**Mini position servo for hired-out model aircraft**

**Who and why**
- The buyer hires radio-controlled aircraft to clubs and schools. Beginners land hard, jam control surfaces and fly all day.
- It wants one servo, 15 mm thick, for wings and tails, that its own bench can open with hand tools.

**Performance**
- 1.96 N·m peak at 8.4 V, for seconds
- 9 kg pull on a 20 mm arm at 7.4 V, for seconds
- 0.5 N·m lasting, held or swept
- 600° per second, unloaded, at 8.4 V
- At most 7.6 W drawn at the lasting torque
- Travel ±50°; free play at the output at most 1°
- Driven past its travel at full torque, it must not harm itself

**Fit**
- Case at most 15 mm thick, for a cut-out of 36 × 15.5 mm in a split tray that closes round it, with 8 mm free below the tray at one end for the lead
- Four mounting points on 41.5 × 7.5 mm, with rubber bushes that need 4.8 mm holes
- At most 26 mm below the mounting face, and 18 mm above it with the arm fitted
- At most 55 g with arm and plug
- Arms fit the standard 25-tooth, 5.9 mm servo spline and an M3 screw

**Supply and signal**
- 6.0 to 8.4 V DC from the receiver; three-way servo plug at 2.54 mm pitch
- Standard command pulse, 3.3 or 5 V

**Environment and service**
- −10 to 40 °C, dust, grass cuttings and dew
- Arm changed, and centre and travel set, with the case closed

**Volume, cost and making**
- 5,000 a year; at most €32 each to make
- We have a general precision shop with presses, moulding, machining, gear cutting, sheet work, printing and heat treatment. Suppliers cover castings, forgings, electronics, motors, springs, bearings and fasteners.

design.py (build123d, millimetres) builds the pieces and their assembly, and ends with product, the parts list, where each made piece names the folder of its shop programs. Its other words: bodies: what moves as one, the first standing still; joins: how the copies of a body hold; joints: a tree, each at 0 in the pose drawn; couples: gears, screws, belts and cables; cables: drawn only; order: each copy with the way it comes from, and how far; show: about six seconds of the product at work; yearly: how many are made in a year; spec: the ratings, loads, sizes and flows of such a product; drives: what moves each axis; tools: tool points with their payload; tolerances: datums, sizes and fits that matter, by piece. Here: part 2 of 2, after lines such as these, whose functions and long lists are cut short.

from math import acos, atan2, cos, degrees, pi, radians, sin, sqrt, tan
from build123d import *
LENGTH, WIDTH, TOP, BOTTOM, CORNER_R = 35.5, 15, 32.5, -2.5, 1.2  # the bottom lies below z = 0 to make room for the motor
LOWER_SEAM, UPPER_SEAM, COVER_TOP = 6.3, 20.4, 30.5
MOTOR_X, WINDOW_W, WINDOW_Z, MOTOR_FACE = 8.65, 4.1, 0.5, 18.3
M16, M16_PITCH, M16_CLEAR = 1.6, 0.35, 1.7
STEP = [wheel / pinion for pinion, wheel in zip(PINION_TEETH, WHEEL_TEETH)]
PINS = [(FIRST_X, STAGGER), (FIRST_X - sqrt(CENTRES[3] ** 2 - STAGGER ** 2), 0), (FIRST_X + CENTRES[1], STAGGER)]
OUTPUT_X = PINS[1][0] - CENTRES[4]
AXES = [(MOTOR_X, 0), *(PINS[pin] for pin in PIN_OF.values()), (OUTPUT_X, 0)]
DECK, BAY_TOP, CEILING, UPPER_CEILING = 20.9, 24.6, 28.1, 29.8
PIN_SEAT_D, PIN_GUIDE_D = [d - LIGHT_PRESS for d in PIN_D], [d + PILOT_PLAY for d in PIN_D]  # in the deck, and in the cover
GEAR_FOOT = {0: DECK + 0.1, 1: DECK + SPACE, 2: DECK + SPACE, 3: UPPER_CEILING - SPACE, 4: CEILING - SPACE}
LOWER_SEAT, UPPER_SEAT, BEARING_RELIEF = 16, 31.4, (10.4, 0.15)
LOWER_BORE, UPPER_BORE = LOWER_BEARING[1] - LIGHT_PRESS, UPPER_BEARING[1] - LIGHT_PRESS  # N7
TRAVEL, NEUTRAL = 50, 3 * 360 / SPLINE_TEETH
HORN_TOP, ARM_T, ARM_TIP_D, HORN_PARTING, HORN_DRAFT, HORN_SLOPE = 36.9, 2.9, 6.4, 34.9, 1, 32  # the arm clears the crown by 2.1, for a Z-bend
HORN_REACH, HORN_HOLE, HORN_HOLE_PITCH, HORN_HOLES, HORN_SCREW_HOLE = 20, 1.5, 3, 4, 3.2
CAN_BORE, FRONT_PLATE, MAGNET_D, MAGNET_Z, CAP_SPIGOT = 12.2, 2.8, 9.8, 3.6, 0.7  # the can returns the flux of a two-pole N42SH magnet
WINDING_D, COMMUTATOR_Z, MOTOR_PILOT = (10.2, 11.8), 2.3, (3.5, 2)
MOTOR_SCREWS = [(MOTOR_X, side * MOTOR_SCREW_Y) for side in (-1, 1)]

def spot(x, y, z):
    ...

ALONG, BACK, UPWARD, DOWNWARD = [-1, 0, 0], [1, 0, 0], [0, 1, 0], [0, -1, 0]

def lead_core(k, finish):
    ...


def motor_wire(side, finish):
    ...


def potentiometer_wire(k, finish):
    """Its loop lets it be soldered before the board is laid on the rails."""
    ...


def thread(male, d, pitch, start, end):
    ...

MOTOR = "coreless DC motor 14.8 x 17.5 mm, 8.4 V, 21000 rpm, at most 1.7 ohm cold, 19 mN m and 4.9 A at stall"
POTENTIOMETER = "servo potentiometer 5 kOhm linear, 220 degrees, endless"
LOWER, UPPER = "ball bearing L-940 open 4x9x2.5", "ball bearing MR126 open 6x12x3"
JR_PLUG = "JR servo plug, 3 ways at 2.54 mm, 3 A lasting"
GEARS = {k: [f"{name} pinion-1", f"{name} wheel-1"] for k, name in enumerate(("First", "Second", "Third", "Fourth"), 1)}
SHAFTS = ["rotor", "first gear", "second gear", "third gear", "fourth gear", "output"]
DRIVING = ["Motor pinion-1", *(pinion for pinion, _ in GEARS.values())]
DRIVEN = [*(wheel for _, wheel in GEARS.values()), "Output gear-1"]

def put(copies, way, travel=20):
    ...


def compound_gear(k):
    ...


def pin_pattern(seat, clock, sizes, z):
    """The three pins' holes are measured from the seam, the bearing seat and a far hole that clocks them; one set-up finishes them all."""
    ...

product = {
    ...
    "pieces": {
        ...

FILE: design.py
        "Motor can": {"bought": MOTOR, "material": "steel DC01", "finish": "#8a837e steel", "grams": 12.5,
                      "threads": [thread(False, M16, M16_PITCH, (0, y, MOTOR_FACE), (0, y, MOTOR_FACE - FRONT_PLATE + 0.3)) for _, y in MOTOR_SCREWS]},
        "Motor cap": {"bought": MOTOR, "material": "PBT-GF30", "finish": "black plastic", "grams": 0.4},
        "Motor rotor": {"bought": MOTOR, "material": "copper", "finish": "copper", "grams": 1.8},
        "Lower outer ring": {"bought": LOWER, "material": "bearing steel 100Cr6", "finish": "steel", "grams": 0.45},
        "Lower inner ring": {"bought": LOWER, "material": "bearing steel 100Cr6", "finish": "steel", "grams": 0.15},
        "Upper outer ring": {"bought": UPPER, "material": "bearing steel 100Cr6", "finish": "steel", "grams": 0.9},
        "Upper inner ring": {"bought": UPPER, "material": "bearing steel 100Cr6", "finish": "steel", "grams": 0.35},
        "Potentiometer": {"bought": POTENTIOMETER, "material": "PBT-GF30", "finish": "dark grey plastic", "grams": 0.6},
        "Potentiometer shaft": {"bought": POTENTIOMETER, "material": "acetal (POM)", "finish": "white plastic", "grams": 0.1},
        "Plug": {"bought": JR_PLUG, "material": "PA6", "finish": "black plastic", "grams": 0.2},
        "Plug contact": {"bought": JR_PLUG, "material": "phosphor bronze", "finish": "gold", "grams": 0.07},
    },
    "bodies": {
        "case": ["Body-1"],
        "output": ["Output gear-1", "Lower inner ring-1", "Upper inner ring-1", "Potentiometer shaft-1", "Horn-1", "Horn screw-1"],
        **{SHAFTS[k]: copies for k, copies in GEARS.items()},
        "rotor": ["Motor rotor-1", "Motor pinion-1"],
    },
    # Every screw goes in with threadlocker, and teeth, pins and bearings get synthetic PTFE grease (friction 0.08); neither is a piece.
    # Nor is the soft polyurethane sealant that closes the motor windows along their edges, flush, once the case screws are tight
    "joins": [
        *[[pinion, wheel, "press"] for pinion, wheel in GEARS.values()],
        ["Motor pinion-1", "Motor rotor-1", "press"],
        ["First gear pin-1", "Body-1", "press"],
        ["Second gear pin-1", "Body-1", "press"],
        ["Third gear pin-1", "Body-1", "press"],
        ["Horn-1", "Output gear-1", "press"],
        ["Lower outer ring-1", "Body-1", "press"],
        ["Upper outer ring-1", "Gear cover-1", "press"],
        ["Control board-1", "Body-1", "glue"],
        ["Insulating film-1", "Bottom cover-1", "glue"],
    ],
    "tolerances": {
        "Body": pin_pattern([OUTPUT_X + LOWER_BORE / 2, 0, LOWER_SEAT + 1], [MOTOR_X + MOTOR_PILOT[0] / 2, 0, DECK - 1], PIN_SEAT_D, DECK - 1),
        "Gear cover": pin_pattern([OUTPUT_X + UPPER_BORE / 2, 0, UPPER_SEAT - 1], [*PINS[2], COVER_TOP], PIN_GUIDE_D, COVER_TOP),
    },
    # The range is the default; the controller can be set to more, up to the stops
    "joints": [
        {"name": "output", "type": "hinge", "on": "case", "moves": "output", "at": spot(OUTPUT_X, 0, CEILING), "axis": DOWNWARD,
         "range": [NEUTRAL - TRAVEL, NEUTRAL + TRAVEL]},
        *[{"name": SHAFTS[k], "type": "hinge", "on": "case", "moves": SHAFTS[k], "at": spot(*AXES[k], GEAR_FOOT[k]), "axis": DOWNWARD} for k in (4, 3, 2, 1, 0)],
    ],
    "couples": [{"follows": SHAFTS[k], "drive": SHAFTS[k + 1], "ratio": -STEP[k], "between": [DRIVING[k], DRIVEN[k]]} for k in (4, 3, 2, 1, 0)],
    # The controller limits the motor to 3.3 A: 12.6 mN m x 208 x 0.75 = 1.96 N m. On 8.4 V, 21000 rpm / 208 = 605 degrees a second
    "drives": [{"joint": "output", "by": ["Motor can-1", "Motor rotor-1"], "rated": 0.5, "peak": 1.96, "speed": 600, "brake": False}],
    "tools": [{"on": "Horn-1", "at": spot(OUTPUT_X + HORN_REACH, 0, HORN_TOP - ARM_T / 2), "payload_kg": 9}],
    # Supply: 6.0 to 8.4 V, 0.9 A lasting and 3.3 A at most, from the receiver by the red and brown cores to J1;
    # the yellow core brings the command pulse, 3.3 or 5 V, to U1's comparator.
    # Logic: 5 V, 10 mA, from regulator U2, for controller U1, current amplifier U3, the potentiometer and thermistor R12.
    # Motor: bridge Q1 to Q4 (6 A) over shunt R10, by two wires from J2. Potentiometer: three wires to J3, the wiper to U1's converter.
    # A servo has no brake, fan or stop button: without supply the bridge is off.
    # U1 reads the current at R10 through U3, and the temperature beside the motor at R12. It sums the winding's heat from both, and cuts
    # the current back toward 0.9 A as the winding nears 110 C. Within 10 degrees of a stop it holds the motor to 1.5 A.
    # At the lasting torque it slows the sweep until the bridge draws no more than 0.85 A, and further as the case nears 75 C;
    # only if that is not enough does it cut the current further.
    # Its firmware is loaded at pad TP1, from below, before the bottom cover goes on. The final test trims the current limit
    # through the yellow core. The firmware is not written here
    "cables": [
        lead_core(1, "#f2b81c plastic"), lead_core(0, "#d8232f plastic"), lead_core(-1, "#7a5542 plastic"),
        motor_wire(1, "red plastic"), motor_wire(-1, "black plastic"),
        potentiometer_wire(1, "red plastic"), potentiometer_wire(0, "white plastic"), potentiometer_wire(-1, "black plastic"),
    ],
    "order": [
        {"put": ["Body-1"]},
        put(["First gear pin-1", "Second gear pin-1", "Third gear pin-1"], UPWARD),
        put(["Lower outer ring-1", "Lower inner ring-1"], UPWARD),
        {"group": "motor", "steps": [{"put": ["Motor can-1", "Motor cap-1", "Motor rotor-1"]}, put(["Motor pinion-1"], UPWARD, 5)]},
        put(["@motor"], DOWNWARD),
        put(["Motor screw-1", "Motor screw-2"], UPWARD),
        put(["Potentiometer-1", "Potentiometer shaft-1"], DOWNWARD),
        put(["Potentiometer screw-1", "Potentiometer screw-2"], DOWNWARD),
        put(["First shim-1", "Second shim-1", "Third shim-1"], UPWARD),
        *[step for k in (1, 2) for step in (compound_gear(k), put([f"@{SHAFTS[k]}"], UPWARD))],
        put(["Output gear-1"], UPWARD),
        compound_gear(4),
        put(["@fourth gear"], UPWARD),
        put(["First shim-2", "Second shim-2"], UPWARD),
        compound_gear(3),
        put(["@third gear"], UPWARD),
        put(["First shim-3", "Third shim-2"], UPWARD),
        {"group": "top", "steps": [{"put": ["Gear cover-1"]}, put(["Upper outer ring-1", "Upper inner ring-1"], DOWNWARD)]},
        put(["@top"], UPWARD),
        put(["Grommet-1"], DOWNWARD),
        put(["Control board-1"], DOWNWARD),
        {"group": "bottom", "steps": [{"put": ["Bottom cover-1"]}, put(["Insulating film-1"], UPWARD)]},
        put(["@bottom"], DOWNWARD),
        put([f"Case screw-{n}" for n in (1, 2, 3, 4)], DOWNWARD, 30),
        put(["Horn-1"], UPWARD),
        put(["Horn screw-1"], UPWARD),
        put(["Plug-1", "Plug contact-1", "Plug contact-2", "Plug contact-3"], [0, 0, 1]),
    ],
    "show": [
        {"move": {"output": NEUTRAL}, "seconds": 1},
        {"move": {"output": NEUTRAL + TRAVEL}, "seconds": 1.2},
        {"move": {"output": NEUTRAL - TRAVEL}, "seconds": 1.8},
        {"move": {"output": NEUTRAL + TRAVEL / 2}, "seconds": 1},
        {"move": {"output": 0}, "seconds": 1},
    ],
    # The lasting 0.5 N m takes 0.9 A. Held, it makes 1.4 W of heat, and the case rises 25 K in still air. The watts are the input when
    # it sweeps as fast as the power limit allows: 4.0 W leave by the shaft and 3.2 W stay (55 K), so after minutes of that the thermistor
    # slows the sweep
    "spec": {
        "grams": 55, "volts": 8.4, "watts": 7.2, "size": [None, None, WIDTH],
        "work": [{"drive": "rotor", "by": "motor", "out": "output", "travel": 2 * TRAVEL, "newtons": 1960, "rated": 19}],
        "loads": [{"joint": "output", "newton_metres": 1.96},
                  {"on": "Horn-1", "newtons": 98, "way": [0, 0, 1], "at": spot(OUTPUT_X + HORN_REACH, 0, HORN_TOP - ARM_T / 2)}],
    },
}
